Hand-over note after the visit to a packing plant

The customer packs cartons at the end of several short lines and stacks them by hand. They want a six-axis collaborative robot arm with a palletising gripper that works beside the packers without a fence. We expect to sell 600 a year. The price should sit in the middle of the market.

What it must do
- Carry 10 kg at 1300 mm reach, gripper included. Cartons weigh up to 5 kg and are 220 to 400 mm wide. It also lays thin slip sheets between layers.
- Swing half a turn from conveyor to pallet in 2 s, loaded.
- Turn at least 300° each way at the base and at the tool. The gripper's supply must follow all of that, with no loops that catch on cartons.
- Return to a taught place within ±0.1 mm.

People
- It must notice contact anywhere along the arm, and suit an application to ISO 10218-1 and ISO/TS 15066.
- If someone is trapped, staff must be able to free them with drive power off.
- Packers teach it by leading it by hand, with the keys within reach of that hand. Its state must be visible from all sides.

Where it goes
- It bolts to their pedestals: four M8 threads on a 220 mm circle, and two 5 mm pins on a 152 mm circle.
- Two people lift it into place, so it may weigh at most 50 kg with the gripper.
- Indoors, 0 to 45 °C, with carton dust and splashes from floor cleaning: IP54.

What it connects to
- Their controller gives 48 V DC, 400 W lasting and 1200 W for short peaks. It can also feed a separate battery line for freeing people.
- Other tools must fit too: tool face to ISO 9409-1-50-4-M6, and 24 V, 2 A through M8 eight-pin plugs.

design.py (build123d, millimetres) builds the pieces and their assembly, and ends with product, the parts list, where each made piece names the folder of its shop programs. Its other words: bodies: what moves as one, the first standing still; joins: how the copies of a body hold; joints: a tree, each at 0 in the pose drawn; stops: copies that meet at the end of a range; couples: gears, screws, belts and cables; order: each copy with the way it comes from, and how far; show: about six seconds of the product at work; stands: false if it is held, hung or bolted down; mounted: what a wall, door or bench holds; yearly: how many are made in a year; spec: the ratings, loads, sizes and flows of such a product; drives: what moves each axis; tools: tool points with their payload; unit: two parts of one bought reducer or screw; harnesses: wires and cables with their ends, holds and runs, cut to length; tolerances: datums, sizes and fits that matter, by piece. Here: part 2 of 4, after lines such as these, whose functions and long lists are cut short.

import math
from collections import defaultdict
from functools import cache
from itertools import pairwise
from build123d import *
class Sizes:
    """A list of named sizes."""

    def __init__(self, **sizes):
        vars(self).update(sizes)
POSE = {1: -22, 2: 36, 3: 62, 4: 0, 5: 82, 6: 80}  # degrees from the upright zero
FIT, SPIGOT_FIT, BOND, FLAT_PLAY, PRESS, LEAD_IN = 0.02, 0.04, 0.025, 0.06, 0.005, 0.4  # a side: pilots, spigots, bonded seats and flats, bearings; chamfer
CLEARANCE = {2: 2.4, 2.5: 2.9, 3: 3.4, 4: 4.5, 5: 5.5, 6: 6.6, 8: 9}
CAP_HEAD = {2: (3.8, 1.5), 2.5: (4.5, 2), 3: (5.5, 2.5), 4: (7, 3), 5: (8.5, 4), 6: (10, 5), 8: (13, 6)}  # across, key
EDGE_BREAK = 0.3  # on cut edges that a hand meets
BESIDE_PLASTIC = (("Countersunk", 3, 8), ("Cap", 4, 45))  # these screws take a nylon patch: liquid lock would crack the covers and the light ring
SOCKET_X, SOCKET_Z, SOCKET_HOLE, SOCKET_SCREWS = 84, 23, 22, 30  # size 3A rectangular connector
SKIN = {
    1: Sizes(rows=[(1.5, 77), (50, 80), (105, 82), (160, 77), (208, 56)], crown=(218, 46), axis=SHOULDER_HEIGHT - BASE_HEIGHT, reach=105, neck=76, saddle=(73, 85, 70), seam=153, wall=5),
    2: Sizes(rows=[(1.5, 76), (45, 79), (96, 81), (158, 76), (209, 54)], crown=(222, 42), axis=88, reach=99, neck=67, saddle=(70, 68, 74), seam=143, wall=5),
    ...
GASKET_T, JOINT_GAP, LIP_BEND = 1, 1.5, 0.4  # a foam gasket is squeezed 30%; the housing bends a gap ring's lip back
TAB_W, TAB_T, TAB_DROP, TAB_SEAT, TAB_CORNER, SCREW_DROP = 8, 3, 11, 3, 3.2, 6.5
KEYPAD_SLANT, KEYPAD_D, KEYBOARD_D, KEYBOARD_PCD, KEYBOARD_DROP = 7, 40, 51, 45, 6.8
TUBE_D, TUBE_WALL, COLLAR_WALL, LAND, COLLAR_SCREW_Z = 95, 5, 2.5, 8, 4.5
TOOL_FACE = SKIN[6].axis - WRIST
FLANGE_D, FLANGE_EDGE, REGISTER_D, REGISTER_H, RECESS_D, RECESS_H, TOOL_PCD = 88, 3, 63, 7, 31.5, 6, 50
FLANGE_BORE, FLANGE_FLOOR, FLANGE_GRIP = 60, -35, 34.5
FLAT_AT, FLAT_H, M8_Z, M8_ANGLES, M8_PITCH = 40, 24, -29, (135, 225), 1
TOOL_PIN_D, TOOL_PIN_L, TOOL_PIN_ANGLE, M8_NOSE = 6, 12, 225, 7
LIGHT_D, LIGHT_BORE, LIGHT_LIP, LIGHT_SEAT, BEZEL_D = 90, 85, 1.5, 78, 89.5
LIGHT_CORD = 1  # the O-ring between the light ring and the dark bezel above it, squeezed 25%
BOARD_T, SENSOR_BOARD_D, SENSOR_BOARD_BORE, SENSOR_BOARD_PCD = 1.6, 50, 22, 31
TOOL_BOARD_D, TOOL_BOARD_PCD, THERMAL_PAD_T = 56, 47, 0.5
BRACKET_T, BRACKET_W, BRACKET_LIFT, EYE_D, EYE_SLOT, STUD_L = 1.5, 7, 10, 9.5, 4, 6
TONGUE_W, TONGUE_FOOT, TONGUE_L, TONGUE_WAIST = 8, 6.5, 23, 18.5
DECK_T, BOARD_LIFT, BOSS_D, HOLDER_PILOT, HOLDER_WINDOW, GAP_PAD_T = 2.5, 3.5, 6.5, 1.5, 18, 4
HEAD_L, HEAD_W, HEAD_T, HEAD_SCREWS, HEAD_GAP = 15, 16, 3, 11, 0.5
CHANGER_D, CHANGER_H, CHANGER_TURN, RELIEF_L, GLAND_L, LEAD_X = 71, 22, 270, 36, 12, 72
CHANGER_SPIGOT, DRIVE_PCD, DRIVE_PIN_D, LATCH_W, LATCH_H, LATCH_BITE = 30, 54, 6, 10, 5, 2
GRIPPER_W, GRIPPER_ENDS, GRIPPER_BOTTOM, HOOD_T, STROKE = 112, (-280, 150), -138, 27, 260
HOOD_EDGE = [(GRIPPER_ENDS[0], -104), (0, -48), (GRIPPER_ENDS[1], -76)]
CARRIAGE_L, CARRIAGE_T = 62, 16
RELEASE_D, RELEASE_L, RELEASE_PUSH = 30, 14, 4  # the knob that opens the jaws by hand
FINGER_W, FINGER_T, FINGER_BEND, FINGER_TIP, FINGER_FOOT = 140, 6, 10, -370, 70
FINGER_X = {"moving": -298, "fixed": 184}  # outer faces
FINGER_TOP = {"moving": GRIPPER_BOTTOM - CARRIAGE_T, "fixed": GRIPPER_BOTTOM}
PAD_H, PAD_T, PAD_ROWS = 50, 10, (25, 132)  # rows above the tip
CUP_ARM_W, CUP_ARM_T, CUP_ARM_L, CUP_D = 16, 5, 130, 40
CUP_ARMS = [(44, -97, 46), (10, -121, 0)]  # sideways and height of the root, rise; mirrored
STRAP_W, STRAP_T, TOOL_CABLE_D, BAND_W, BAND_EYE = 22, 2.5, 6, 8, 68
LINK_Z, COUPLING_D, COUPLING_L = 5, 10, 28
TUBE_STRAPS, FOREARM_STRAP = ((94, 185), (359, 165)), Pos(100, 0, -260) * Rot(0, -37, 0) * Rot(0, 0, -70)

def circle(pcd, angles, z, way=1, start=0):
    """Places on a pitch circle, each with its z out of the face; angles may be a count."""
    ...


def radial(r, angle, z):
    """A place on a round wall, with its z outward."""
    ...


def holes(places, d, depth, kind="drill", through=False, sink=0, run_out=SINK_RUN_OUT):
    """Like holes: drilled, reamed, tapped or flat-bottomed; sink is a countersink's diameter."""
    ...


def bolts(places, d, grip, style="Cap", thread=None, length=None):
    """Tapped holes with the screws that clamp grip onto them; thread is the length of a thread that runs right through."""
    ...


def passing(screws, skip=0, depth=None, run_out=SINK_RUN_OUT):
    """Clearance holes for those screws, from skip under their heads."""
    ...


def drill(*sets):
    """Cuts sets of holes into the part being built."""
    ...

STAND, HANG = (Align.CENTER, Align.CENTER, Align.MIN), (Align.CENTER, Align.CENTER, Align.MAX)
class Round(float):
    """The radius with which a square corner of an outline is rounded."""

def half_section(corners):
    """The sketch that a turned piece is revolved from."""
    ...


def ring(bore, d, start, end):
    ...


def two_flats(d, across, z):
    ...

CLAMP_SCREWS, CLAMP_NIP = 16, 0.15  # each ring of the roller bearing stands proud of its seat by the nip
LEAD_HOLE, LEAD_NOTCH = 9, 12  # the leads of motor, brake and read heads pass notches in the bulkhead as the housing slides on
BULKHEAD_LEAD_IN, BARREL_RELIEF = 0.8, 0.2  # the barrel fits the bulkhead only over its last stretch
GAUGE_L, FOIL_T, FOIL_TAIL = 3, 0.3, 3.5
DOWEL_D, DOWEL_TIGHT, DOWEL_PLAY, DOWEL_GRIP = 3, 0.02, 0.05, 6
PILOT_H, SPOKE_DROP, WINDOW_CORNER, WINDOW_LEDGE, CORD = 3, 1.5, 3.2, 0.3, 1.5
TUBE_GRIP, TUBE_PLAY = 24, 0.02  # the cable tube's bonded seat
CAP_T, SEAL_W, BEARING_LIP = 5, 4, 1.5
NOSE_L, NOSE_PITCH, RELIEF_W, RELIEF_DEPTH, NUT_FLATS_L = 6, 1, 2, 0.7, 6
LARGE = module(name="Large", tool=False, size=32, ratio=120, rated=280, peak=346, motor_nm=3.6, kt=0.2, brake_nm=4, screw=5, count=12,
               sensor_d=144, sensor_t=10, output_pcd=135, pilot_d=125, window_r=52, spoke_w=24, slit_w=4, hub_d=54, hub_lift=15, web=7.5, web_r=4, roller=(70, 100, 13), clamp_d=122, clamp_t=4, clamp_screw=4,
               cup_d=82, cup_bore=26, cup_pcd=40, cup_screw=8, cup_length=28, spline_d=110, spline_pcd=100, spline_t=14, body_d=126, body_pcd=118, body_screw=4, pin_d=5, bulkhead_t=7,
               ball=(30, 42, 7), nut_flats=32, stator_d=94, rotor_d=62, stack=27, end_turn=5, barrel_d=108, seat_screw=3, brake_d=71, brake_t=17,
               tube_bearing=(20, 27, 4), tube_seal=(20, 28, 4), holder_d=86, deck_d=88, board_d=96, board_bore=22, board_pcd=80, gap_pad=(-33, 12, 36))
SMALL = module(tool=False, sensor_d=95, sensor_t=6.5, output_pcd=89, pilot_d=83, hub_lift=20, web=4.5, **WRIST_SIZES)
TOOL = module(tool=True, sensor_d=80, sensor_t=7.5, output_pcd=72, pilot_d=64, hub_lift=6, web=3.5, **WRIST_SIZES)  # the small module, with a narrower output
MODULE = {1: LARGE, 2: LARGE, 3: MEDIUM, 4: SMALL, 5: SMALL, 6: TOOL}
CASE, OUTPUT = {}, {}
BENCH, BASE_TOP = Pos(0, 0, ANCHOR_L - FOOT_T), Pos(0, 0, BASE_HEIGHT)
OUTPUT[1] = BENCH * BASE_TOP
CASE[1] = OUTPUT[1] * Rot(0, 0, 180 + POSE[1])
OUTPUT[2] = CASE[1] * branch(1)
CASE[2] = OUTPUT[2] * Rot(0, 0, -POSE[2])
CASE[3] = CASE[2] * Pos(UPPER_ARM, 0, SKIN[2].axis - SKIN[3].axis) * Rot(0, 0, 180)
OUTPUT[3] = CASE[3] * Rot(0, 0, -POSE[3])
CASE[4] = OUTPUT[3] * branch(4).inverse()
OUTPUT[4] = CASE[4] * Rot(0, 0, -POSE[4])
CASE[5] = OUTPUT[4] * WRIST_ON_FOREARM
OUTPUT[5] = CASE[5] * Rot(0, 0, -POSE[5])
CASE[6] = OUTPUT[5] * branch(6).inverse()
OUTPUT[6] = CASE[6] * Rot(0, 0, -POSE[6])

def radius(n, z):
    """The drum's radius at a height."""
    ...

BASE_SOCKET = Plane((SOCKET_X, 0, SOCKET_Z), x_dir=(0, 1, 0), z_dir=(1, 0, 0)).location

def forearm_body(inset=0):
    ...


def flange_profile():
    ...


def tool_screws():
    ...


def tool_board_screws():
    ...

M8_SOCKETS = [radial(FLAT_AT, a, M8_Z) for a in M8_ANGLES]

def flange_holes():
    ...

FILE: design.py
@cache
def make_tool_flange():
    with BuildPart() as flange:
        revolve(half_section(flange_profile()), Axis.Z)
        with Locations(*[Rot(0, 0, a) * Pos(FLAT_AT + 5, 0, TOOL_FACE + REGISTER_H) for a in M8_ANGLES]):
            Box(10, 50, FLAT_H, align=STAND, mode=Mode.SUBTRACT)
        drill(*flange_holes())
    return flange.part


def light_ring_profile():
    bore, top, floor = LIGHT_BORE / 2, TOOL.rim_end - 0.15, TOOL.rim_end - 0.75 * LIGHT_CORD
    return [(LIGHT_SEAT / 2 + 0.1, -LIGHT_LIP), (LIGHT_D / 2, -LIGHT_LIP), (LIGHT_D / 2 - 0.1, top), (bore + 1.3 * LIGHT_CORD, top), (bore + 1.3 * LIGHT_CORD, floor), (bore + 0.1, floor),
            (bore, -0.2), (LIGHT_SEAT / 2 + 0.1, -0.2)]


@cache
def make_light_ring():
    with BuildPart() as lens:
        revolve(half_section(light_ring_profile()), Axis.Z)
    return lens.part


def gap_ring_profile(n):
    """A foot on the output, and a thin greased lip that leans outward and springs against the housing's end face."""
    (lip, r), bore = SKIN[n].rows[0], (MODULE[n].mouth - 1) / 2 + BOND
    foot, tip, top = lip - JOINT_GAP, r - 0.3, lip + LIP_BEND
    return [(bore, foot), (tip - 1.3, foot), (tip, top - 0.6), (tip - 0.6, top), (tip - 1.65, foot + 0.85), (bore, foot + 0.85)]


@cache
def make_gap_ring(n):
    with BuildPart() as seal:
        revolve(half_section(gap_ring_profile(n)), Axis.Z)
    return seal.part


# ================================================================ made pieces of a module
def hub_groove(m):
    """Floor radius, start and width of the O-ring's groove."""
    return m.hub_d / 2 - 1, m.roller_z - 3, 2.2


def sensor_profile(m):
    """Its pilots in the output ring and in the flexspline are tight, and are drawn in by their screws."""
    bore, hub, in_ring, in_cup = m.tube_d / 2 - 1, m.cup_z + 3, m.pilot_d / 2 + 2 * PRESS, m.cup_bore / 2 + PRESS
    return [(bore, 0, 1), (m.window_r, 0), (m.window_r, -PILOT_H), (m.pilot_d / 2 - SPIGOT_FIT, -PILOT_H, LEAD_IN), (m.pilot_d / 2 - SPIGOT_FIT, 0), (m.sensor_d / 2, 0), (m.sensor_d / 2, m.rim_end),
            (in_ring, m.rim_end), (in_ring, m.sensor_t, LEAD_IN), (m.hub_d / 2, m.sensor_t), (m.hub_d / 2, m.cup_z, LEAD_IN), (in_cup, m.cup_z),
            (in_cup, hub, LEAD_IN), (m.tube_d / 2, hub, 0.3), (m.tube_d / 2, hub - TUBE_GRIP), (bore, hub - TUBE_GRIP)]


def sensor_holes(m):
    dowel = holes(m.dowel, DOWEL_D + DOWEL_PLAY, m.rim_end, "ream", True)
    if m.tool:
        return [dowel, m.board_screws, m.cup_screws, passing(m.output_screws, FLANGE_GRIP), passing(m.rim_screws), holes([at * Pos(0, 0, 3.2) for at in m.rim_screws.heads], 6, 3.2, "flat"),
                holes([radial(m.sensor_d / 2, 225, m.rim_end / 2)], 3.4, m.sensor_d / 2 - m.window_r + 0.5, through=True)]
    return [dowel, m.board_screws, m.cup_screws, passing(m.output_screws, m.ring_end - m.rim_end), m.rim_screws]


def sensor_windows(m):
    with BuildSketch() as windows:
        Circle(m.window_r - WINDOW_LEDGE)
        Circle(m.plate_r + WINDOW_LEDGE, mode=Mode.SUBTRACT)
        Rectangle(m.sensor_d, m.spoke_w, mode=Mode.SUBTRACT)
        Rectangle(m.spoke_w, m.sensor_d, mode=Mode.SUBTRACT)
        fillet(windows.vertices(), WINDOW_CORNER)
    return windows.sketch


def sensor_slits(m):
    with BuildSketch() as slits:
        with PolarLocations((m.plate_r + m.window_r) / 2, 4):
            SlotOverall(m.window_r - m.plate_r - 3, m.slit_w)
    return slits.sketch


@cache
def make_torque_sensor(m):
    floor, start, width = hub_groove(m)
    with BuildPart() as sensor:
        revolve(half_section(sensor_profile(m)), Axis.Z)
        revolve(half_section(ring(2 * floor, m.hub_d + 1, start, start + width)), Axis.Z, mode=Mode.SUBTRACT)
        revolve(half_section(ring(2 * m.plate_r, 2 * m.window_r, -1, SPOKE_DROP)), Axis.Z, mode=Mode.SUBTRACT)
        extrude(sensor_windows(m), m.sensor_t, mode=Mode.SUBTRACT)
        extrude(sensor_slits(m), m.sensor_t, mode=Mode.SUBTRACT)  # milled, not wire-cut
        drill(*sensor_holes(m))
    return sensor.part


def output_ring_profile(m, stock=0):
    """Its web carries the tilting moment into the roller bearing. At the tool its rim stands out as the dark bezel over the light ring, and backs the gap ring."""
    bore, seat, web, r, bezel = m.hub_d / 2 + 0.2, m.roller[0] / 2, m.ring_end - m.web, (m.mouth - 1) / 2, SKIN[6].rows[0][0] - JOINT_GAP
    rim = [(BEZEL_D / 2, m.rim_end, EDGE_BREAK), (BEZEL_D / 2, bezel, EDGE_BREAK), (r, bezel)] if m.tool else [(r, m.rim_end)]
    return [(bore, web, 1), (m.pilot_d / 2 - stock, web), (m.pilot_d / 2 - stock, m.rim_end, LEAD_IN + stock), *rim, (r, m.ring_end), (seat + 3, m.ring_end, Round(m.web_r)), (seat + 3, m.roller_z),
            (seat + stock, m.roller_z), (seat + stock, m.roller_end - CLAMP_NIP, LEAD_IN + stock), (bore, m.roller_end - CLAMP_NIP)]


def output_ring_holes(m):
    if m.tool:
        return [m.inner_clamp, m.output_screws, m.rim_screws]
    return [m.inner_clamp, passing(m.output_screws, depth=m.ring_end - m.rim_end), passing(m.rim_screws)]


@cache
def make_output_ring(m):
    with BuildPart() as output:
        revolve(half_section(output_ring_profile(m)), Axis.Z)
        drill(*output_ring_holes(m))
    return output.part


def clamp_ring_profile(m, outer):
    """A flange for the screws, and a rib beside their heads that lies over the bearing's ring. The output's screw heads run round the outer one."""
    screws, side, z = (m.outer_clamp, -1, m.roller_z) if outer else (m.inner_clamp, 1, m.roller_end)
    heel, toe = (m.clamp_d / 2, m.roller[1] / 2 - 4) if outer else (m.hub_d / 2 + 0.3, m.roller[0] / 2 + 3)
    rib = round(screws.places[0].position.X + side * (screws.d + 0.2), 2)
    return [(heel, z), (toe, z), (toe, z + side * m.clamp_h, LEAD_IN), (rib, z + side * m.clamp_h), (rib, z + side * m.clamp_t), (heel, z + side * m.clamp_t)]


@cache
def make_outer_clamp_ring(m):
    with BuildPart() as clamp:
        revolve(half_section(clamp_ring_profile(m, outer=True)), Axis.Z)
        drill(passing(m.outer_clamp))
    return clamp.part


@cache
def make_inner_clamp_ring(m):
    with BuildPart() as clamp:
        revolve(half_section(clamp_ring_profile(m, outer=False)), Axis.Z)
        drill(passing(m.inner_clamp))
    return clamp.part


def gear_housing_profile(m):
    """Roller bearing and circular spline each sit in a transition fit."""
    seat, spline, bore = m.roller[1] / 2 - PRESS, m.spline_d / 2 - PRESS, m.cup_d / 2 + 2.5
    return [(bore, m.roller_end + 1), (seat - 4, m.roller_end + 1), (seat - 4, m.roller_end), (seat, m.roller_end), (seat, m.roller_z + CLAMP_NIP, LEAD_IN), (m.body_d / 2, m.roller_z + CLAMP_NIP, LEAD_IN),
            (m.body_d / 2, m.barrel_z, LEAD_IN), (spline, m.barrel_z, LEAD_IN), (spline, m.spline_z), (bore, m.spline_z)]


def gear_housing_holes(m):
    return [m.outer_clamp, m.spline_screws, m.barrel_screws, m.housing_screws, holes([m.pin], m.pin_d - DOWEL_TIGHT, DOWEL_GRIP, "ream")]


@cache
def make_gear_housing(m):
    with BuildPart() as housing:
        revolve(half_section(gear_housing_profile(m)), Axis.Z)
        drill(*gear_housing_holes(m))
    return housing.part


def barrel_profile(m):
    """The front bearing goes in from the gear's side, against a lip."""
    seat, floor, web_end = m.ball[1] / 2, m.front_bearing_z + CLAMP_NIP, m.stator_z + BEARING_LIP
    spline, pilot, pilot_end, relief = m.spline_d / 2 - PRESS, m.barrel_d / 2 - SPIGOT_FIT, m.bulkhead_z + m.bulkhead_t, m.barrel_d / 2 - BARREL_RELIEF
    return [(m.cap_d / 2, m.web_z, LEAD_IN), (spline, m.web_z), (spline, m.barrel_z, LEAD_IN), (m.body_d / 2, m.barrel_z), (m.body_d / 2, m.bulkhead_z), (pilot, m.bulkhead_z), (pilot, pilot_end),
            (relief, pilot_end + 1), (relief, m.barrel_end, 0.3), (m.stator_d / 2, m.barrel_end, 0.3), (m.stator_d / 2, m.stator_z + m.end_turn), (m.stator_d / 2 - 1, m.stator_z + m.end_turn),
            (m.stator_d / 2 - 1, web_end), (seat - 2, web_end), (seat - 2, m.stator_z), (seat, m.stator_z), (seat, floor, LEAD_IN), (m.cap_d / 2, floor)]


def winding_recess(m):
    """Bore, diameter, floor and top of the room in the barrel's web for the stator's end turns."""
    return m.ball[1] + 5, m.stator_d - 2.2, m.stator_z - 1, m.stator_z + BEARING_LIP


def barrel_holes(m):
    return [passing(m.barrel_screws), passing(m.housing_screws, m.bulkhead_t), holes([m.pin * Rot(180, 0, 0)], m.pin_d + DOWEL_PLAY, m.barrel_screws.grip, "ream", True), m.cap_screws, m.seat_screws,
            holes([m.lead_hole], LEAD_HOLE, (m.barrel_d - m.stator_d) / 2 + 0.5, through=True)]


@cache
def make_motor_barrel(m):
    with BuildPart() as barrel:
        revolve(half_section(barrel_profile(m)), Axis.Z)
        revolve(half_section(ring(*winding_recess(m))), Axis.Z, mode=Mode.SUBTRACT)
        drill(*barrel_holes(m))
    return barrel.part


def bearing_cap_profile(m):
    seat, r, end = m.ball[1] / 2, m.cap_d / 2 - FIT, m.front_bearing_z
    return [(seat, m.cap_z, 0.3), (r, m.cap_z), (r, end, LEAD_IN), (seat - 2, end), (seat - 2, m.cap_z + SEAL_W), (seat, m.cap_z + SEAL_W)]


@cache
def make_bearing_cap(m):
    """Clamps the outer ring of the front bearing, which takes the wave generator's thrust both ways, and holds the shaft seal."""
    with BuildPart() as cap:
        revolve(half_section(bearing_cap_profile(m)), Axis.Z)
        drill(passing(m.cap_screws))
    return cap.part


def seal_sleeve_profile(m, stock=0):
    bore, r, start, end = m.ball[0] / 2 + FIT - stock, m.sleeve_d / 2 + stock, m.spline_end - stock, m.front_bearing_z + stock
    return [(bore, start), (r, start, 0.3 + 2 * stock), (r, end, 0.9 + 2 * stock), (bore, end, 0.3 + 2 * stock)]


@cache
def make_seal_sleeve(m):
    """Stands between wave generator and front bearing; the shaft seal runs on it."""
    with BuildPart() as sleeve:
        revolve(half_section(seal_sleeve_profile(m)), Axis.Z)
    return sleeve.part


def shaft_nut_profile(m, thread_stock=0):
    r, seat, bore, floor = m.nut_flats / 2 + 1.5, m.tube_seal[1] / 2, m.nose_d / 2 - thread_stock, m.nut_z + m.tube_seal[2]
    return [(seat, m.nut_z, 0.3), (r, m.nut_z, LEAD_IN), (r, m.spline_z, LEAD_IN), (bore, m.spline_z, 0.2 + thread_stock), (bore, floor), (seat, floor)]


@cache
def make_shaft_nut(m):
    """Set with thread lock, it draws wave generator, sleeve and inner ring against the shaft's shoulder. It holds the seal that runs on the cable tube."""
    with BuildPart() as nut:
        revolve(half_section(shaft_nut_profile(m)), Axis.Z)
        with Locations(*[(0, side * (m.nut_flats / 2 - FLAT_PLAY + 2), m.nut_z) for side in (1, -1)]):
            Box(m.nut_flats, 4, NUT_FLATS_L, align=STAND, mode=Mode.SUBTRACT)
    return nut.part


def shaft_flats(m):
    """From and to along z: the wave generator's seat, and that of the brake disc and encoder."""
    return [(m.spline_z + 0.5, m.spline_end + 0.5), (m.brake_z + 1, m.encoder_z + 3)]


def thread_relief(m):
    """Floor radius, start and width of the groove behind the nose's thread."""
    return m.nose_d / 2 - RELIEF_DEPTH, shaft_flats(m)[0][0] - RELIEF_W, RELIEF_W


def shaft_profile(m, stock=0):
    bore, end, journal, seat = m.tube_d / 2 + 0.5, m.shaft_end_d / 2 - BOND, m.ball[0] / 2 + PRESS + stock, m.rotor_bore / 2 - BOND
    (nose, nose_end), (tail, tail_end) = shaft_flats(m)
    return [(bore, m.nose_z), (m.nose_d / 2, m.nose_z, 0.6), (m.nose_d / 2, nose), (end, nose, LEAD_IN), (end, nose_end), (journal, nose_end + 0.8), (journal, m.stator_z), (seat, m.stator_z),
            (seat, m.stator_z + 2), (seat + 2, m.stator_z + 2), (seat + 2, m.rotor_z), (seat, m.rotor_z),
            (seat, m.rear_bearing_z, LEAD_IN), (journal, m.rear_bearing_z), (journal, tail - 0.8), (end, tail), (end, tail_end, LEAD_IN), (bore, tail_end)]


@cache
def make_motor_shaft(m):
    floor, relief, width = thread_relief(m)
    with BuildPart() as shaft:
        revolve(half_section(shaft_profile(m)), Axis.Z)
        revolve(half_section(ring(2 * floor, m.ball[0], relief, relief + width)), Axis.Z, mode=Mode.SUBTRACT)
        for start, end in shaft_flats(m):
            with Locations(*[(0, side * (m.flats / 2 - FLAT_PLAY + 2), start) for side in (1, -1)]):
                Box(m.ball[0], 4, end - start, align=STAND, mode=Mode.SUBTRACT)
    return shaft.part


def brake_seat_profile(m):
    seat, floor = m.ball[1] / 2, m.rear_bearing_z + m.ball[2] + 1
    return [(seat - 3, floor), (seat, floor), (seat, m.rear_bearing_z + 0.5, LEAD_IN), (seat + 2.5, m.rear_bearing_z + 0.5), (seat + 2.5, m.seat_z), (m.stator_d / 2 - FIT, m.seat_z, LEAD_IN),
            (m.stator_d / 2 - FIT, m.barrel_end), (m.barrel_d / 2 - BARREL_RELIEF, m.barrel_end), (m.barrel_d / 2 - BARREL_RELIEF, m.seat_end), (m.holder_d / 2, m.seat_end, 0.2), (m.holder_d / 2, m.brake_z), (seat - 3, m.brake_z)]


def brake_seat_holes(m):
    return [passing(m.seat_screws), m.brake_screws, m.holder_screws, m.tongue_screws]


@cache
def make_brake_seat(m):
    with BuildPart() as seat:
        revolve(half_section(brake_seat_profile(m)), Axis.Z)
        drill(*brake_seat_holes(m))
    return seat.part


def cable_tube_profile(m, stock=0):
    """Bonded in the sensor's hub in a jig, and borne at the rear, it brings the output's angle to the encoder."""
    bore, r, seat, hub, end = m.tube_d / 2 - 1, m.tube_d / 2 + stock, (m.tube_d - TUBE_PLAY) / 2 + stock / 5, m.cup_z + 3, m.board_z - 1
    return [(bore, hub - TUBE_GRIP, 0.3), (seat, hub - TUBE_GRIP, 0.3 + stock / 5), (seat, hub + 1), (r, hub + 2), (r, end, 0.4 + stock), (bore, end, 0.3)]


@cache
def make_cable_tube(m):
    with BuildPart() as tube:
        revolve(half_section(cable_tube_profile(m)), Axis.Z)
    return tube.part


def holder_profile(m, turned=False):
    """A hat over the brake; as turned, its deck still has the stock for the board's bosses."""
    bore, r, seat, deck = m.brake_d / 2 + 0.5, m.holder_d / 2 - FIT, m.tube_bearing[1] / 2 - PRESS, m.holder_z + DECK_T
    floor, boss, rim = m.holder_z + m.tube_bearing[2], m.board_z - 1, (m.board_pcd - BOSS_D) / 2 - 1
    top = [(m.deck_d / 2, m.board_z), (rim, m.board_z), (rim, boss)] if turned else [(m.deck_d / 2, deck), (seat + 2, deck), (seat + 2, boss)]
    return [(bore, m.brake_z), (r, m.brake_z, 0.3), (r, m.holder_z), (m.deck_d / 2, m.holder_z), *top, (seat - 0.9, boss), (seat - 0.9, floor), (seat, floor), (seat, m.holder_z, 0.3), (bore, m.holder_z)]


def holder_holes(m):
    return [m.bosses, passing(m.holder_screws, run_out=LEAD_IN), passing(m.head_screws)]


@cache
def make_head_holder(m):
    """Centred in the brake seat, it carries the cable tube's bearing, both read heads and the drive board, whose heat its four legs lead away."""
    with BuildPart() as holder:
        revolve(half_section(holder_profile(m)), Axis.Z)
        with BuildSketch(Plane.XY.offset(m.brake_z)):
            Rectangle(m.deck_d + 1, HOLDER_WINDOW)
            Rectangle(HOLDER_WINDOW, m.deck_d + 1)
        extrude(amount=m.holder_z - m.brake_z, mode=Mode.SUBTRACT)
        with Locations(*m.bosses.places):
            Cylinder(BOSS_D / 2, BOARD_LIFT, align=HANG)
        drill(*holder_holes(m))
    return holder.part


@cache
def make_tie_tongue():
    """A trunk or a motor lead is tied to the waist of its upright leg."""
    with BuildPart() as tongue:
        with BuildSketch(Plane.XZ) as section:
            Polygon((-TONGUE_W / 2, 0), (TONGUE_FOOT, 0), (TONGUE_FOOT, TONGUE_L), (TONGUE_FOOT - BRACKET_T, TONGUE_L), (TONGUE_FOOT - BRACKET_T, BRACKET_T), (-TONGUE_W / 2, BRACKET_T), align=None)
            fillet(section.vertices().sort_by_distance((TONGUE_FOOT - BRACKET_T, BRACKET_T))[0], BRACKET_T)
            fillet(section.vertices().sort_by_distance((TONGUE_FOOT, 0))[0], 2 * BRACKET_T)
        extrude(amount=TONGUE_W / 2, both=True)
        with Locations(*[(TONGUE_FOOT, side * TONGUE_W / 2, TONGUE_WAIST) for side in (1, -1)]):
            Box(4, 4, 4, mode=Mode.SUBTRACT)
        Hole(CLEARANCE[3] / 2)
    return tongue.part


@cache
def make_gap_pad(m):
    """Squeezed between the drive board's bridge and the holder's deck."""
    with BuildPart() as pad:
        with BuildSketch():
            RectangleRounded(*m.gap_pad[1:], 2)
        extrude(amount=GAP_PAD_T)
    return pad.part


@cache
def make_cable_bracket(span, screw):
    """A bridge over a board at each end of a hollow joint; the trunk's wires are laid in through the slot of its eye, and tied to its bar."""
    with BuildPart() as bracket:
        with BuildSketch():
            SlotCenterToCenter(span, BRACKET_W)
            Circle(EYE_D / 2 + BRACKET_W / 2)
            Circle(EYE_D / 2, mode=Mode.SUBTRACT)
            Rectangle(EYE_SLOT, EYE_D, align=(Align.CENTER, Align.MIN), mode=Mode.SUBTRACT)
            with PolarLocations(span / 2, 2):
                Circle(CLEARANCE[screw] / 2, mode=Mode.SUBTRACT)
        extrude(amount=BRACKET_T)
    return bracket.part


def board_outline(d, bore, screws, hole):
    return Sizes(d=d, bore=bore, screws=[(at.position.X, at.position.Y) for at in screws], hole=hole)


BOARDS = {
    "Arm drive board": board_outline(LARGE.board_d, LARGE.board_bore, LARGE.bosses.places, 3.2),
    "Wrist drive board": board_outline(SMALL.board_d, SMALL.board_bore, SMALL.bosses.places, 3.2),
    "Sensor board": board_outline(SENSOR_BOARD_D, SENSOR_BOARD_BORE, SMALL.board_screws.places, 2.7),
    "Tool board": board_outline(TOOL_BOARD_D, 0, tool_board_screws().places, 2.7),
    "Key board": board_outline(KEYBOARD_D, 0, circle(KEYBOARD_PCD, 3, 0), 2.4),
}


@cache
def make_board(name):
    b = BOARDS[name]
    with BuildPart() as board:
        with BuildSketch():
            Circle(b.d / 2)
            if b.bore:
                Circle(b.bore / 2, mode=Mode.SUBTRACT)
            with Locations(*b.screws):
                Circle(b.hole / 2, mode=Mode.SUBTRACT)
        extrude(amount=BOARD_T)
    return board.part


@cache
def make_thermal_pad():
    """Insulates the tool board from the flange and takes its heat."""
    with BuildPart() as pad:
        with BuildSketch():
            Circle(TOOL_BOARD_D / 2)
            with Locations(*BOARDS["Tool board"].screws):
                Circle(1.5, mode=Mode.SUBTRACT)
        extrude(amount=THERMAL_PAD_T)
    return pad.part


# ================================================================ bought pieces of a module
@cache
def make_ring(bore, d, width):
    """A shaft seal, grommet, wave spring, encoder ring or strip, drawn plain."""
    with BuildPart() as plain:
        revolve(half_section([(*corner, min(0.3, width / 4, (d - bore) / 8)) for corner in ring(bore, d, 0, width)]), Axis.Z)
    return plain.part


@cache
def make_race(bearing, inner):
    """A ring of a sealed bearing."""
    bore, outside, width = bearing
    track = bore + 3.8 if 4 < width < 10 else (bore + outside) / 2
    seat, r, middle = bore / 2 if inner else outside / 2, track / 2 + (0 if inner else 0.05), width / 2
    with BuildPart() as race:
        revolve(half_section([(seat, 0, 0.3), (r, 0), (r, middle - 0.8), (r - 0.8, middle), (r, middle + 0.8), (r, width), (seat, width, 0.3)][::1 if inner else -1]), Axis.Z)
    return race.part


def make_shaft_seal(m):
    return make_ring(m.sleeve_d, m.ball[1], SEAL_W)  # a lip seal's rubber jacket is 0.2 over the bore and its lip 0.8 under the shaft; drawn as fitted


def make_tube_seal(m):
    return make_ring(*m.tube_seal)


def make_lead_grommet():
    return make_ring(LEAD_HOLE - 1.2, LEAD_HOLE - 2 * BOND, 4)


def make_wave_spring(m):
    return make_ring(m.ball[1] - 6, m.ball[1] - 0.4, 1)  # a waved strip, 2.5 high when free, drawn as the ring that it fills when fitted


@cache
def make_output_encoder_ring(m):
    """Its hub is pushed against the tube's bearing, which sets the gap to the read head."""
    bore, r, z = m.tube_d / 2 + 0.01, m.tracks[0] + 3, m.track_z
    with BuildPart() as disc:
        revolve(half_section([(bore, z - 2, 0.3), (r, z - 2), (r, z), (bore + 3.5, z), (bore + 3.5, m.holder_z - 0.5), (bore + 1.2, m.holder_z - 0.5), (bore + 1.2, m.holder_z), (bore, m.holder_z)]), Axis.Z)
        drill(holes([m.output_set * Pos(0, 0, 3.6)], 2, 4, "tap", True))
    return disc.part


@cache
def make_flexspline(m):  # the gear set's teeth and the ellipse of its wave generator are left out
    r, z = m.cup_d / 2, m.cup_z
    with BuildPart() as cup:
        revolve(half_section([(m.cup_bore / 2, z, LEAD_IN), (m.hub_d / 2, z), (m.hub_d / 2, z + 3.3), (r - 0.5, z + 3.3, 0.8), (r - 0.5, m.spline_z), (r, m.spline_z), (r, m.spline_end),
                              (r - 1.2, m.spline_end), (r - 1.2, z + 4, 0.5), (m.cup_bore / 2, z + 4)]), Axis.Z)
        drill(passing(m.cup_screws))
    return cup.part


@cache
def make_circular_spline(m):  # its rim is h6
    with BuildPart() as spline:
        revolve(half_section([(*corner, LEAD_IN) for corner in ring(m.cup_d + 0.2, m.spline_d, m.spline_z, m.spline_end)]), Axis.Z)
        drill(passing(m.spline_screws))
    return spline.part


@cache
def make_wave_generator(m):  # cam, thin bearing and Oldham hub as one piece
    r = m.cup_d / 2 - 1.3
    with BuildPart() as cam:
        with Locations((0, 0, m.spline_z)):
            Cylinder(r, m.spline_t, align=STAND)
        for z in (m.spline_z - 1, m.spline_end - 1):
            revolve(half_section(ring(1.6 * r, 1.88 * r, z, z + 2)), Axis.Z, mode=Mode.SUBTRACT)
        extrude(two_flats(m.shaft_end_d, m.flats, m.spline_z), m.spline_t, mode=Mode.SUBTRACT)
    return cam.part


@cache
def make_stator(m):
    bore, stack_z = m.rotor_d + 1, m.stator_z + m.end_turn
    with BuildPart() as stator:
        revolve(half_section(ring(bore, m.stator_d - 2 * BOND, stack_z, stack_z + m.stack)), Axis.Z)
        revolve(half_section([(*corner, 1) for corner in ring(bore + 2, m.stator_d - 4, m.stator_z, m.stator_end)]), Axis.Z)
        with Locations((0, 0, stack_z)):
            with PolarLocations(bore / 2, 18):
                Box(1.4, 1.5, m.stack, align=STAND, mode=Mode.SUBTRACT)
    return stator.part


@cache
def make_rotor(m):
    with BuildPart() as rotor:
        with BuildSketch(Plane.XY.offset(m.rotor_z)):
            Circle(m.rotor_d / 2)
            Circle(m.rotor_bore / 2, mode=Mode.SUBTRACT)
            with PolarLocations(m.rotor_d / 2, 16):
                Rectangle(3, 1, mode=Mode.SUBTRACT)
        extrude(amount=m.stack + 1)
    return rotor.part


@cache
def make_brake(m):
    """Coil, springs, armature and pressure plate."""
    end = m.brake_z + m.brake_t
    with BuildPart() as brake:
        revolve(half_section(ring(m.ball[0] + 6, m.brake_d, m.brake_z, end)), Axis.Z)
        revolve(half_section(ring(m.ball[0], m.brake_d - 14, end - 4.1, end - 1.4)), Axis.Z, mode=Mode.SUBTRACT)
        drill(passing(m.brake_screws), holes([at * Pos(0, 0, m.brake_t) for at in m.brake_screws.places], 6, m.brake_t - m.brake_screws.grip))
    return brake.part


@cache
def make_brake_disc(m):  # the friction disc slides on its hub; drawn as one
    end = m.brake_z + m.brake_t
    with BuildPart() as disc:
        revolve(half_section([(0, m.brake_z + 1), (m.ball[0] / 2 + 2, m.brake_z + 1), (m.ball[0] / 2 + 2, end - 4), (m.brake_d / 2 - 7.5, end - 4), (m.brake_d / 2 - 7.5, end - 1.5),
                              (m.ball[0] / 2 + 2, end - 1.5), (m.ball[0] / 2 + 2, end - 1), (0, end - 1)]), Axis.Z)
        extrude(two_flats(m.shaft_end_d, m.flats, m.brake_z), m.brake_t, mode=Mode.SUBTRACT)
    return disc.part


@cache
def make_motor_encoder_ring(m):
    """Set to its read head with a feeler gauge, it shuts the brake's hub in."""
    z, r, hub = m.encoder_z, m.tracks[1], m.ball[0] / 2 + 2
    with BuildPart() as cup:
        revolve(half_section([(0, z - 1.8), (hub, z - 1.8), (hub, z), (r + 3, z), (r + 3, m.track_z), (r - 3, m.track_z), (r - 3, z + 3), (0, z + 3)]), Axis.Z)
        extrude(two_flats(m.shaft_end_d, m.flats, z - 2), 6, mode=Mode.SUBTRACT)
        drill(holes([m.motor_set * Pos(0, 0, r)], 2, r, "tap", True))
    return cup.part


@cache
def make_read_head():
    with BuildPart() as head:
        with BuildSketch():
            RectangleRounded(HEAD_L, HEAD_W, 1)
            with GridLocations(1, HEAD_SCREWS, 1, 2):
                Circle(1, mode=Mode.SUBTRACT)
        extrude(amount=-HEAD_T)
    return head.part


@cache
def make_strain_gauges(m):
    """A foil ring with eight tabs, folded down and bonded to both flanks of each spoke at its root, where the torque bends it most.
    Each tab has two short grids, one for each of two separate full bridges; each bridge has a tail for its lead."""
    with BuildPart() as foil:
        with BuildSketch(Plane.XY.offset(SPOKE_DROP)):
            Circle(math.hypot(m.spoke_root + GAUGE_L, m.spoke_w / 2 + 1))
            with PolarLocations(m.foil_r / 2, 2):
                with Locations((0, m.leaf_y)):
                    Rectangle(m.foil_r, FOIL_TAIL)
            Circle(m.plate_r + 1, mode=Mode.SUBTRACT)
        extrude(amount=-FOIL_T)
        with BuildSketch(Plane.XY.offset(SPOKE_DROP)):
            with PolarLocations(m.spoke_root + GAUGE_L / 2, 4):
                with GridLocations(1, m.spoke_w + FOIL_T, 1, 2):
                    Rectangle(GAUGE_L, FOIL_T)
        extrude(amount=m.sensor_t - SPOKE_DROP - 0.5)
    return foil.part


@cache
def make_o_ring(bore, d=CORD):
    with BuildPart() as cord:
        Torus((bore + d) / 2, d / 2)
    return cord.part


# ================================================================ standard parts
@cache
def make_screw(style, d, length):
    head, key = CAP_HEAD.get(d, (4.2, 1.5))
    top = {"Cap": d, "Button": 0.55 * d, "Countersunk": 0, "Tapping": 1.8}[style]
    outline = {"Cap": [(d / 2, 0), (head / 2, 0), (head / 2, top, 0.1 * d)],
               "Button": [(d / 2, 0), (0.95 * d, 0), (0.95 * d, 0.15 * d), (0.45 * d, top)],
               "Countersunk": [(d / 2, -0.62 * d), (1.12 * d, 0)],
               "Tapping": [(d / 2, 0), (head / 2, 0), (head / 2, top, 0.7)]}[style]
    with BuildPart() as screw:
        revolve(half_section([(0, -length), (d / 2, -length, 0.12 * d), *outline, (0, top)]), Axis.Z)
        with BuildSketch(Plane.XY.offset(top)):
            RegularPolygon((key if style == "Cap" else 0.62 * d) / 2, 6, major_radius=False)
        extrude(amount=-0.45 * d, mode=Mode.SUBTRACT)
    return screw.part


@cache
def make_set_screw(d, length):
    with BuildPart() as screw:
        revolve(half_section([(0, -length), (d / 2, -length, d / 4), (d / 2, 0, 0.1 * d), (0, 0)]), Axis.Z)
        with BuildSketch():
            RegularPolygon(0.225 * d, 6, major_radius=False)
        extrude(amount=-0.4 * d, mode=Mode.SUBTRACT)
    return screw.part


@cache
def make_standoff(d, length):
    """Hexagon spacer, male below and female above."""
    with BuildPart() as standoff:
        with BuildSketch():
            RegularPolygon(d / 2 + 1, 6, major_radius=False, rotation=30)
        extrude(amount=length)
        Cylinder(d / 2, STUD_L, align=HANG)
        with Locations((0, 0, length)):
            Hole(d / 2, 4.5)
    return standoff.part


@cache
def make_dowel(d, length):
    with BuildPart() as pin:
        revolve(half_section([(0, 0), (d / 2, 0, 0.3), (d / 2, length, 0.3), (0, length)]), Axis.Z)
    return pin.part


@cache
def make_cable_bush():
    """Split, it opens round the wires, then lines the eye of a cable bracket and shuts its slot."""
    r = EYE_D / 2
    with BuildPart() as bush:
        revolve(half_section([(r - 0.75, -1.3, 0.2), (r - 0.2, -1.3), (r + 0.3, -0.1), (r, -0.1), (r, BRACKET_T), (r + 1, BRACKET_T), (r + 1, BRACKET_T + 0.8), (r - 0.75, BRACKET_T + 0.8, 0.5)]), Axis.Z)
        with PolarLocations(r, 4):
            Box(3, 1.2, 2 * BRACKET_T, mode=Mode.SUBTRACT)
        with Locations((0, -r)):
            Box(0.4, 4, 4 * BRACKET_T, mode=Mode.SUBTRACT)
    return bush.part

@cache
def make_insert():  # its knurl is left out
    with BuildPart() as insert:
        revolve(half_section(ring(3, 4, -TAB_T, 0)), Axis.Z)
    return insert.part


@cache
def make_tool_socket():
    """M8 eight-pin panel socket, IEC 61076-2-104."""
    with BuildPart() as socket:
        with BuildSketch():
            RegularPolygon(5.5, 6, major_radius=False)
        extrude(amount=3)
        Cylinder(4, 9, align=HANG)
        Cylinder(4.8, M8_NOSE, align=STAND)
        with Locations((0, 0, M8_NOSE)):
            Hole(4, 5)
            Hole(0.4, 9)
            with PolarLocations(2.2, 7):
                Hole(0.4, 9)
    return socket.part


@cache
def make_base_socket():
    """Bulkhead housing with its insert and locking lever."""
    with BuildPart() as socket:
        with BuildSketch():
            RectangleRounded(40, 28, 4)
            with GridLocations(SOCKET_SCREWS, 1, 2, 1):
                Circle(CLEARANCE[3] / 2, mode=Mode.SUBTRACT)
        extrude(amount=3)
        with BuildSketch():
            RectangleRounded(24, 26, 3)
        extrude(amount=24)
        with BuildSketch(Plane.XY.offset(24)):
            Rectangle(20, 20)
        extrude(amount=-10, mode=Mode.SUBTRACT)
        with BuildSketch(Plane.YZ):
            Polygon((12, 12), (17, 12), (21, 30), (21, 38), (19, 38), (19, 30), (15, 17), (12, 17), align=None)
        extrude(amount=10, both=True)
    return socket.part


@cache
def make_robot_cable_plug():
    with BuildPart() as plug:
        with BuildSketch():
            RectangleRounded(27, 27, 4)
        extrude(amount=44)
        Box(20, 20, 9, align=HANG)
        revolve(half_section([(0, 44), (12.5, 44), (12, 56), (10, 56), (10, 76, 3), (0, 76)]), Axis.Z)
        with BuildSketch(Plane.XY.offset(59)):
            RegularPolygon(12, 6, major_radius=False)
        extrude(amount=9)
    return plug.part


STRAPS = {"Shoulder strap": (radius(2, 3 + BAND_W), BAND_W), "Tube strap": (TUBE_D / 2, STRAP_W), "Forearm strap": (28, STRAP_W)}  # radius and width


def strap_eye(name):
    """The eye lies along the link; on the shoulder it lies along the band."""
    return Pos(STRAPS[name][0] + STRAP_T + TOOL_CABLE_D / 2 + 1, 0) * Rot(-90 if name == "Shoulder strap" else 0, 0, 0)


@cache
def make_strap(name):
    """A hook-and-loop band with an eye for a tool's own cable or hose."""
    r, width = STRAPS[name]
    with BuildPart() as strap:
        if name == "Forearm strap":
            add(FOREARM_STRAP.inverse() * forearm_body(-STRAP_T))
            Cylinder(2 * r, width, mode=Mode.INTERSECT)
            add(FOREARM_STRAP.inverse() * forearm_body(), mode=Mode.SUBTRACT)
        else:
            revolve(half_section(ring(2 * r, 2 * (r + STRAP_T), -width / 2, width / 2)), Axis.Z)
        with Locations(strap_eye(name)):
            Cylinder(TOOL_CABLE_D / 2 + STRAP_T, STRAP_W - 1)
            Cylinder(TOOL_CABLE_D / 2, STRAP_W, mode=Mode.SUBTRACT)
    return strap.part


@cache
def make_line_coupling():
    """A capped M8 coupling of the spare tool line, IEC 61076-2-104."""
    neck, body, end = TOOL_CABLE_D / 2, COUPLING_D / 2, STRAP_W / 2 + COUPLING_L
    with BuildPart() as coupling:
        revolve(half_section([(0, -STRAP_W / 2), (neck, -STRAP_W / 2), (neck, STRAP_W / 2), (body, STRAP_W / 2, 1), (body, end, 1), (0, end)]), Axis.Z)
    return coupling.part


# ================================================================ gripper
CHANGER_SOCKET = radial(CHANGER_D / 2 + 1, 0, -CHANGER_H / 2)
HOOD_FALL = (HOOD_EDGE[1][1] - HOOD_EDGE[2][1]) / GRIPPER_ENDS[1]
HOOD_GLAND = Pos(LEAD_X, 0, HOOD_EDGE[1][1] + HOOD_T - HOOD_FALL * LEAD_X) * Rot(0, -10, 0)
DRIVE_PINS = circle(DRIVE_PCD, 2, -CHANGER_H, 1, 45)
LATCHES = circle(CHANGER_SPIGOT - 2 * LATCH_BITE, 2, 3 - CHANGER_H, 1, 135)
LATCH_L, LATCH_WEDGE = (CHANGER_D - CHANGER_SPIGOT) / 2 + LATCH_BITE, 0.3  # the wedge falls so far over the bite: it locks itself


@cache
def make_changer_latch():  # the springs behind the two latches, and the button that draws them back, are left out
    """Its wedge draws the gripper's shoulder up against the changer."""
    with BuildPart() as latch:
        with BuildSketch(Plane.XZ):
            Polygon((0, LATCH_WEDGE), (LATCH_BITE, 0), (LATCH_L - 0.4, 0), (LATCH_L - 0.4, LATCH_H), (0, LATCH_H), align=None)
        extrude(amount=LATCH_W / 2, both=True)
    return latch.part


@cache
def make_tool_changer():
    with BuildPart() as changer:
        revolve(half_section([(0, 4), (RECESS_D / 2 - FIT, 4, LEAD_IN), (RECESS_D / 2 - FIT, 0), (CHANGER_D / 2, 0, 1.5), (CHANGER_D / 2, -CHANGER_H, 1.5),
                              (CHANGER_SPIGOT / 2, -CHANGER_H, LEAD_IN), (CHANGER_SPIGOT / 2, -CHANGER_H + 13), (0, -CHANGER_H + 13)]), Axis.Z)
        with Locations(radial(CHANGER_D / 2 - 2, 180, -CHANGER_H / 2)):
            Cylinder(7.5, RELIEF_L / 2, align=STAND)
            Cone(7.4, 5, RELIEF_L + 2, align=STAND)
        with Locations(*circle(TOOL_PCD, 4, -CHANGER_H, -1)):
            CounterBoreHole(CLEARANCE[6] / 2, 5.5, CHANGER_H - tool_screws().grip)
        with Locations(CHANGER_SOCKET):
            Cylinder(6, 3, align=HANG)
            Hole(4, 7)
        with Locations(*LATCHES):
            Box(LATCH_L, LATCH_W + 0.15, LATCH_H + 0.15, align=(Align.MIN, Align.CENTER, Align.MIN), mode=Mode.SUBTRACT)
        drill(holes([at * Rot(180, 0, 0) for at in DRIVE_PINS], DRIVE_PIN_D, 9), holes(circle(TOOL_PCD, [TOOL_PIN_ANGLE - CHANGER_TURN], 0), TOOL_PIN_D - DOWEL_TIGHT, TOOL_PIN_L / 2))
    return changer.part


@cache
def make_gripper_plug():
    """The moulded M8 plug of the gripper's own lead, IEC 61076-2-104."""
    with BuildPart() as moulded:
        revolve(half_section([(0, -6), (4, -6, 0.5), (4, 0), (5.5, 0), (5.5, GLAND_L / 2), (3.5, GLAND_L), (0, GLAND_L)]), Axis.Z)
    return moulded.part


TWIN_PLUGS = {name: OUTPUT[6] * socket * Pos(0, 0, M8_NOSE) * Rot(0, 0, turn) for name, socket, turn in zip(("Tool plug", "Link plug"), M8_SOCKETS, (0, 180))}


@cache
def make_twin_plug(length):
    """One of the two moulded M8 plugs of the changer's cable, IEC 61076-2-104; the link between them leaves at the side."""
    with BuildPart() as moulded:
        revolve(half_section([(0, -4), (4, -4, 0.5), (4, 0), (5.5, 0), (5.5, length, 1.5), (0, length)]), Axis.Z)
        with Locations(Pos(0, 0, LINK_Z) * Rot(-90, 0, 0)):
            Cone(3.2, 2.6, GLAND_L, align=STAND)
    return moulded.part


def gripper_side(lift, bottom):
    """The arched side outline of the gripper, with its top lifted above the hood's edge."""
    with BuildSketch(Plane.XZ) as side:
        Polygon((GRIPPER_ENDS[0], bottom), (GRIPPER_ENDS[1], bottom), *[(x, z + lift) for x, z in HOOD_EDGE[::-1]], align=None)
        fillet(side.vertices().sort_by(Axis.Y)[-1], 450)
    return side.sketch


def finger_place(kind):
    """The middle of a finger's top outer edge, with x toward the other finger."""
    return Pos(FINGER_X[kind], 0, FINGER_TOP[kind]) * Rot(0, 0, 180 * (kind == "fixed"))


def finger_screws(place=Location()):
    return bolts([place * Pos(x, y, 0) * Rot(180, 0, 0) for x in (FINGER_FOOT - 24, FINGER_FOOT - 10) for y in (-30, 30)], 6, FINGER_T)


def cup_arm_places():
    return [Plane((GRIPPER_ENDS[1], side * y, z), x_dir=(0, side * math.cos(math.radians(rise)), math.sin(math.radians(rise))), z_dir=(1, 0, 0)).location * Pos(0, 0, 6)
            for y, z, rise in CUP_ARMS for side in (1, -1)]


def cup_arm_screws():
    return bolts(cup_arm_places(), 6, CUP_ARM_T)


@cache
def make_gripper_body():
    with BuildPart() as body:
        extrude(gripper_side(0, GRIPPER_BOTTOM), GRIPPER_W / 2, both=True)
        fillet(body.edges().filter_by(Axis.X).group_by(Axis.Z)[0], 6)
        revolve(half_section([(0, -70), (CHANGER_D / 2, -70), (CHANGER_D / 2, -CHANGER_H), (CHANGER_SPIGOT / 2 - FIT, -CHANGER_H), (CHANGER_SPIGOT / 2 - FIT, 12 - CHANGER_H, LEAD_IN), (0, 12 - CHANGER_H)]), Axis.Z)
        add([at * make_changer_latch() for at in LATCHES], mode=Mode.SUBTRACT)
        add([at * Pos(0, 0, -1) * make_dowel(DRIVE_PIN_D - FIT, 9) for at in DRIVE_PINS])
        with Locations((GRIPPER_ENDS[1], 0, -109)):
            Box(12, GRIPPER_W - 6, 42)
        with Locations((GRIPPER_ENDS[0] + 6 + (STROKE + CARRIAGE_L - 12) / 2, 0, GRIPPER_BOTTOM)):
            Box(STROKE + CARRIAGE_L - 12, 30.1, 8, align=STAND, mode=Mode.SUBTRACT)
            with Locations((0, 0, 8)):
                Box(STROKE + CARRIAGE_L - 12, 70.1, 12.1, align=STAND, mode=Mode.SUBTRACT)
        drill(finger_screws(finger_place("fixed")), cup_arm_screws())
    return body.part


@cache
def make_gripper_hood():
    with BuildPart() as hood:
        extrude(gripper_side(HOOD_T, GRIPPER_BOTTOM), GRIPPER_W / 2, both=True)
        fillet([e for e in hood.edges() if e.bounding_box().min.Z > GRIPPER_BOTTOM + 1], 20)
        extrude(gripper_side(0, GRIPPER_BOTTOM), GRIPPER_W, both=True, mode=Mode.SUBTRACT)
        Cylinder(CHANGER_D / 2, 200, mode=Mode.SUBTRACT)
    return hood.part


@cache
def make_gripper_carriage():
    with BuildPart() as carriage:
        with Locations((GRIPPER_ENDS[0] + CARRIAGE_L / 2, 0, GRIPPER_BOTTOM)):
            with Locations((0, 0, -CARRIAGE_T)):
                Box(CARRIAGE_L, GRIPPER_W - 8, CARRIAGE_T - 0.5, align=STAND)
            Box(CARRIAGE_L - 12, 30, 18)
            with Locations((0, 0, 8.05)):
                Box(CARRIAGE_L - 12, 70, 12, align=STAND)
        drill(finger_screws(finger_place("moving")))
    return carriage.part


@cache
def make_gripper_release():
    """Pushed in, it takes hold of the spindle and turns it against its brake; released, it stands still while the spindle runs."""
    with BuildPart() as knob:
        revolve(half_section([(0, 0), (6, 0), (6, RELEASE_PUSH), (RELEASE_D / 2, RELEASE_PUSH), (RELEASE_D / 2, RELEASE_L, 2), (0, RELEASE_L)]), Axis.Z)
        with PolarLocations(RELEASE_D / 2 + 2.5, 6):
            Cylinder(4, 3 * RELEASE_L, mode=Mode.SUBTRACT)
    return knob.part


def finger_face(kind):
    """The hanging leg seen flat: x across it, y up from its tip, drawn on past the bend."""
    low, high = PAD_ROWS
    with BuildSketch() as face:
        RectangleRounded(FINGER_W, 400, 12, align=(Align.CENTER, Align.MIN))
        if kind == "moving":
            with Locations((0, (low + high) / 2)):
                RectangleRounded(66, high - low - PAD_H + 8, 4, mode=Mode.SUBTRACT)
        else:
            SlotOverall(2 * high + PAD_H - 6, 62, rotation=90, mode=Mode.SUBTRACT)
            with Locations((0, 100)):
                with GridLocations(FINGER_W - 38, 22, 2, 8):
                    Circle(2.75, mode=Mode.SUBTRACT)
    return face.sketch


@cache
def make_finger(kind):
    drop = FINGER_TOP[kind] - FINGER_TIP
    with BuildPart() as finger:
        with BuildSketch(Plane.XZ) as section:
            Polygon((0, 0), (0, -drop), (FINGER_T, -drop), (FINGER_T, -FINGER_T), (FINGER_FOOT, -FINGER_T), (FINGER_FOOT, 0), align=None)
            fillet(section.vertices().sort_by_distance((FINGER_T, -FINGER_T))[0], FINGER_BEND)
            fillet(section.vertices().sort_by_distance((0, 0))[0], FINGER_BEND + FINGER_T)
        extrude(amount=FINGER_W / 2, both=True)
        extrude(Pos(0, 0, -drop) * (Plane.YZ * finger_face(kind)), FINGER_FOOT, dir=(1, 0, 0), mode=Mode.INTERSECT)
        drill(passing(finger_screws()))
    return finger.part


@cache
def make_finger_pad():
    with BuildPart() as pad:
        with BuildSketch():
            RectangleRounded(FINGER_W, PAD_H, 12)
        extrude(amount=PAD_T)
    return pad.part


@cache
def make_cup_arm():
    with BuildPart() as arm:
        with BuildSketch():
            with Locations((CUP_ARM_L / 2, 0)):
                SlotCenterToCenter(CUP_ARM_L, CUP_ARM_W)
                SlotCenterToCenter(CUP_ARM_L - 32, CLEARANCE[6], mode=Mode.SUBTRACT)
                with GridLocations(CUP_ARM_L, 1, 2, 1):
                    Circle(CLEARANCE[6] / 2, mode=Mode.SUBTRACT)
        extrude(amount=CUP_ARM_T)
    return arm.part


@cache
def make_suction_cup():
    r = CUP_D / 2
    with BuildPart() as cup:
        revolve(half_section([(3, 0), (7, 0), (7, 10), (11, 11), (r - 2, 17), (13, 22), (r, 30), (r - 1.5, 30), (10.5, 22), (r - 5, 17), (9, 13), (3, 13)]), Axis.Z)
    return cup.part


@cache
def make_cup_fitting():
    with BuildPart() as elbow:
        revolve(half_section([(0, -16), (6, -16, 2), (6, 0), (3, 0), (3, CUP_ARM_T + 9), (1.5, CUP_ARM_T + 9), (1.5, -10), (0, -10)]), Axis.Z)
        with Locations(radial(4, 180, -9)):
            Cylinder(4.5, 12, align=STAND)
        with Locations(radial(0, 180, -9)):
            Cylinder(1, 16, align=STAND, mode=Mode.SUBTRACT)
    return elbow.part


# ================================================================ places, bodies and order of assembly
LINKS = ["base", "shoulder", "upper arm", "elbow", "forearm", "wrist", "flange"]
CASE_LINK = {n: LINKS[n if n < 3 else n - 1] for n in POSE}
OUTPUT_LINK = {n: LINKS[n - 1 if n < 3 else n] for n in POSE}
HOUSING = {n: f"J{n} housing" for n in POSE}
COLLAR = {2: "Shoulder collar half", 3: "Elbow collar half", 5: "Wrist collar half"}
INLET = BENCH * BASE_SOCKET
PLACES, BODIES, SCREWS, JOINS, ORDER = defaultdict(list), {link: [] for link in LINKS}, {}, [], []
PARTS = {n: Sizes() for n in POSE}  # the copies of each joint that drives and wires refer to


def point(frame, x=0, y=0, z=0):
    return [round(v, 3) for v in (frame * Pos(x, y, z)).position]


def way(frame, x=0, y=0, z=1):
    return [round(v, 6) for v in (frame * Pos(x, y, z)).position - frame.position]


def copies(piece, body, *places):
    """Enters copies of a piece and gives their names."""
    names = [f"{piece}-{len(PLACES[piece]) + k + 1}" for k in range(len(places))]
    PLACES[piece] += places
    BODIES.setdefault(body, []).extend(names)
    return names


def put(steps, names, side=None, travel=60):
    steps.append({"put": names, "from": side, "travel": travel} if side else {"put": names})
    return names[0]


def group(name, steps):
    ORDER.append({"group": name, "steps": steps})
    return ["@" + name]


def fasten(steps, screws, body, frame, travel=40):
    """Drives a set of screws, in one step if they stand parallel."""
    style, d, length = screws.screw
    piece = f"Tapping screw {d}x{length}" if style == "Tapping" else f"{style} screw M{d}x{length}" + (", nylon patch" if style == "Set" or screws.screw in BESIDE_PLASTIC else ", thread lock")
    SCREWS[piece] = screws.screw
    by_side = defaultdict(list)
    for at in screws.heads:
        by_side[tuple(way(frame * at))].append(frame * at)
    for side, places in by_side.items():
        last = put(steps, copies(piece, body, *places), list(side), travel)
    return last


def join(one, other, how):
    JOINS.append([one, other, how])
    return one


def set_screw(tip, length):
    return Sizes(screw=("Set", 2, length), heads=[tip * Pos(0, 0, length)])


def with_seal(n, carrier, seal, body, z):
    """A piece with its lip seal pressed in from the gear's side."""
    m, at, steps = MODULE[n], CASE[n], []
    seat = put(steps, copies(f"{m.name} {carrier}", body, at))
    join(put(steps, copies(f"{m.name} {seal}", body, at * Pos(0, 0, z)), way(at, z=-1), 20), seat, "press")
    return group(f"J{n} {carrier}", steps)


def add_standoffs(steps, body, at, span, screw, lift):
    """Two standoffs that hold a board; at lies on the board, with x from one to the other."""
    return put(steps, copies(f"Standoff M{screw}x{lift}, thread lock", body, *[at * spot for spot in circle(span, 2, 0)]), way(at))


def add_bracket(steps, piece, body, at, span, screw, lift):
    """On those standoffs, a cable bracket and its bush, both slipped round the threaded trunk."""
    bracket = put(steps, copies(piece, body, at * Pos(0, 0, lift)), way(at))
    join(put(steps, copies("Cable bush", body, at * Pos(0, 0, lift)), way(at)), bracket, "snap")
    return bracket, fasten(steps, bolts(circle(span, 2, lift), screw, BRACKET_T, length=5), body, at)


def hub_bridge(n):
    """Body, place, span, screw and lift of the bracket over a sensor board."""
    return OUTPUT_LINK[n], OUTPUT[n] * Rot(180, 0, 90) * Pos(0, 0, BOARD_T), SENSOR_BOARD_PCD, MODULE[n].board_screws.d, MODULE[n].hub_lift


def build_motor(n):
    """Barrel, stator, rotor on its shaft and bearings, brake, and the wave generator on the shaft's nose."""
    m, at, link, spin, p = MODULE[n], CASE[n], CASE_LINK[n], f"J{n} rotor", PARTS[n]
    rear, front, steps = way(at), way(at, z=-1), []
    cap, nut = with_seal(n, "bearing cap", "shaft seal", link, m.cap_z), with_seal(n, "shaft nut", "tube seal", spin, m.nut_z)
    fixed, floating = [copies(f"{m.name} motor bearing inner ring", spin, at * Pos(0, 0, z)) + copies(f"{m.name} motor bearing outer ring", link, at * Pos(0, 0, z)) for z in (m.front_bearing_z, m.rear_bearing_z)]
    shaft = put(steps, copies(f"{m.name} motor shaft", spin, at))
    p.rotor = join(put(steps, copies(f"{m.name} rotor", spin, at), rear, 90), shaft, "glue")
    join(put(steps, floating, rear), shaft, "press")
    rotor, steps = group(f"J{n} shaft", steps), []
    p.barrel = put(steps, copies(f"{m.name} motor barrel", link, at))
    join(put(steps, copies("Lead grommet", link, at * m.lead_hole * Pos(0, 0, -4.4)), way(at * m.lead_hole), 10), p.barrel, "glue")
    p.stator = join(put(steps, copies(f"{m.name} stator", link, at), rear), p.barrel, "glue")
    put(steps, fixed, front)
    put(steps, cap, front)
    fasten(steps, m.cap_screws, link, at)
    put(steps, rotor, rear, 100)
    join(fixed[0], shaft, "press")
    put(steps, copies(f"{m.name} wave spring", link, at * Pos(0, 0, m.rear_bearing_z + m.ball[2])), rear)
    put(steps, copies(f"{m.name} brake seat", link, at), rear)
    fasten(steps, m.seat_screws, link, at)
    put(steps, copies(f"{m.name} seal sleeve", spin, at), front)
    p.wave = put(steps, copies(f"{m.name} wave generator", spin, at), front)
    put(steps, nut, front)
    p.brake = put(steps, copies(f"{m.name} brake", link, at) + copies(f"{m.name} brake disc", spin, at), rear)
    fasten(steps, m.brake_screws, link, at)
    put(steps, copies(f"{m.name} motor encoder ring", spin, at), rear)
    fasten(steps, set_screw(m.motor_set, 10), spin, at)
    return group(f"J{n} motor", steps)


def build_sensor(n):
    """The torque sensor with its gauges, board and cable tube."""
    m, at, link, p, steps = MODULE[n], OUTPUT[n], OUTPUT_LINK[n], PARTS[n], []
    p.sensor = put(steps, copies(f"{'J6' if m.tool else m.name} torque sensor", link, at))
    _, start, width = hub_groove(m)
    put(steps, copies(f"{m.name} hub O-ring", link, at * Pos(0, 0, start + width / 2)), way(at))
    join(put(steps, copies(f"{m.name} cable tube", link, at), way(at)), p.sensor, "glue")
    p.gauges = join(put(steps, copies(f"{m.name} strain gauges", link, at), way(at, z=-1)), p.sensor, "glue")
    p.sensor_board = put(steps, copies("Sensor board", link, at * Rot(180, 0, 0)), way(at, z=-1))
    p.sensor_done = add_standoffs(steps, *hub_bridge(n))
    return group(f"J{n} sensor", steps)


def build_holder(n):
    """The holder with the cable tube's bearing and both read heads."""
    m, at, link, p, steps = MODULE[n], CASE[n], CASE_LINK[n], PARTS[n], []
    p.holder, seat = put(steps, copies(f"{m.name} read head holder", link, at)), at * Pos(0, 0, m.holder_z)
    join(put(steps, copies(f"{m.name} tube bearing outer ring", link, seat) + copies(f"{m.name} tube bearing inner ring", OUTPUT_LINK[n], seat), way(at, z=-1)), p.holder, "press")
    p.heads = copies("Encoder read head", link, *[at * head for head in m.heads])
    put(steps, p.heads, way(at, z=-1))
    fasten(steps, m.head_screws, link, at)
    return group(f"J{n} read heads", steps)


def build_module(n):
    """A whole joint module with its encoders and its trunk, built and run on the bench before it goes into its housing.
    Before the gear goes in, a dial checks that the hub's pilot and the spline's seat run true within 0.03."""
    m, at, out, link, driven, p = MODULE[n], CASE[n], OUTPUT[n], CASE_LINK[n], OUTPUT_LINK[n], PARTS[n]
    rear, front, motor, sensor, holder, steps = way(at), way(at, z=-1), build_motor(n), build_sensor(n), build_holder(n), []
    body = put(steps, copies(f"{m.name} gear housing", link, at))
    join(put(steps, copies(f"Dowel pin {m.pin_d}x{m.pin_l:g}", link, at * m.pin * Pos(0, 0, -DOWEL_GRIP)), rear), body, "press")
    put(steps, copies(f"{m.name} roller bearing outer ring", link, at * Pos(0, 0, m.roller_z)) + copies(f"{m.name} roller bearing inner ring", driven, out * Pos(0, 0, m.roller_z)), front)
    put(steps, copies(f"{m.name} outer clamp ring", link, at), front)
    fasten(steps, m.outer_clamp, link, at)
    p.output_ring = put(steps, copies(f"{'J6' if m.tool else m.name} output ring", driven, out), front)
    put(steps, copies(f"{m.name} inner clamp ring", driven, out), rear)
    fasten(steps, m.inner_clamp, driven, out, 70)
    put(steps, sensor, front, 190)
    join(p.sensor, p.output_ring, "press")
    fasten(steps, m.rim_screws, driven, out, 90)
    p.flexspline = put(steps, copies(f"{m.name} flexspline", driven, out), rear, 150)
    fasten(steps, m.cup_screws, driven, out, 150)
    put(steps, copies(f"{m.name} circular spline", link, at), rear, 120)
    fasten(steps, m.spline_screws, link, at)
    put(steps, motor, rear, 120)
    fasten(steps, m.barrel_screws, link, at, 90)
    p.tongues = copies("Tie tongue", link, *[at * spot for spot in m.tongue_screws.places])
    put(steps, p.tongues, rear)
    fasten(steps, m.tongue_screws, link, at)
    put(steps, copies(f"{m.name} output encoder ring", driven, at), rear)
    put(steps, holder, rear)
    fasten(steps, m.holder_screws, link, at)
    p.built = fasten(steps, set_screw(m.output_set, 3), driven, at, 60)
    p.hub_bracket, p.threaded = add_bracket(steps, "Hub cable bracket", *hub_bridge(n))
    return group(f"J{n} module", steps)


def add_dowel(steps, n, carrier):
    join(put(steps, copies("Dowel pin", OUTPUT_LINK[n], OUTPUT[n] * MODULE[n].dowel[0] * Pos(0, 0, -4)), way(OUTPUT[n])), carrier, "press")


def mount_module(steps, n, carrier, module):
    """Screws a module's output to the link beside it, past the module's own flank."""
    add_dowel(steps, n, carrier)
    put(steps, module, way(OUTPUT[n]))
    fasten(steps, MODULE[n].output_screws, OUTPUT_LINK[n], OUTPUT[n], 100)
    join(put(steps, copies(f"J{n} gap ring", OUTPUT_LINK[n], OUTPUT[n]), way(OUTPUT[n]), 190), PARTS[n].sensor, "glue")


def close_joint(n):
    """Screws a housing to its module through the open rear, and adds the drive board and its bracket; the trunk's plugs pass the board's bore one by one."""
    m, at, link, p = MODULE[n], CASE[n], CASE_LINK[n], PARTS[n]
    kind = "Wrist" if m.name == "Small" else "Arm"
    p.screwed = fasten(ORDER, m.housing_screws, link, at, 120)
    join(put(ORDER, copies(f"{kind} thermal gap pad", link, at * Pos(m.gap_pad[0], 0, m.holder_z + DECK_T)), way(at)), p.holder, "glue")  # self-adhesive on one side
    p.board = put(ORDER, copies(f"{kind} drive board", link, at * Pos(0, 0, m.board_z)), way(at))
    fasten(ORDER, bolts(m.bosses.places[1::2], 3, BOARD_T, length=STUD_L), link, at)
    bridge = link, at * Pos(0, 0, m.board_z + BOARD_T) * Rot(0, 0, 45), m.board_pcd, 3, BRACKET_LIFT
    add_standoffs(ORDER, *bridge)
    p.bracket, p.closed = add_bracket(ORDER, f"{kind} cable bracket", *bridge)
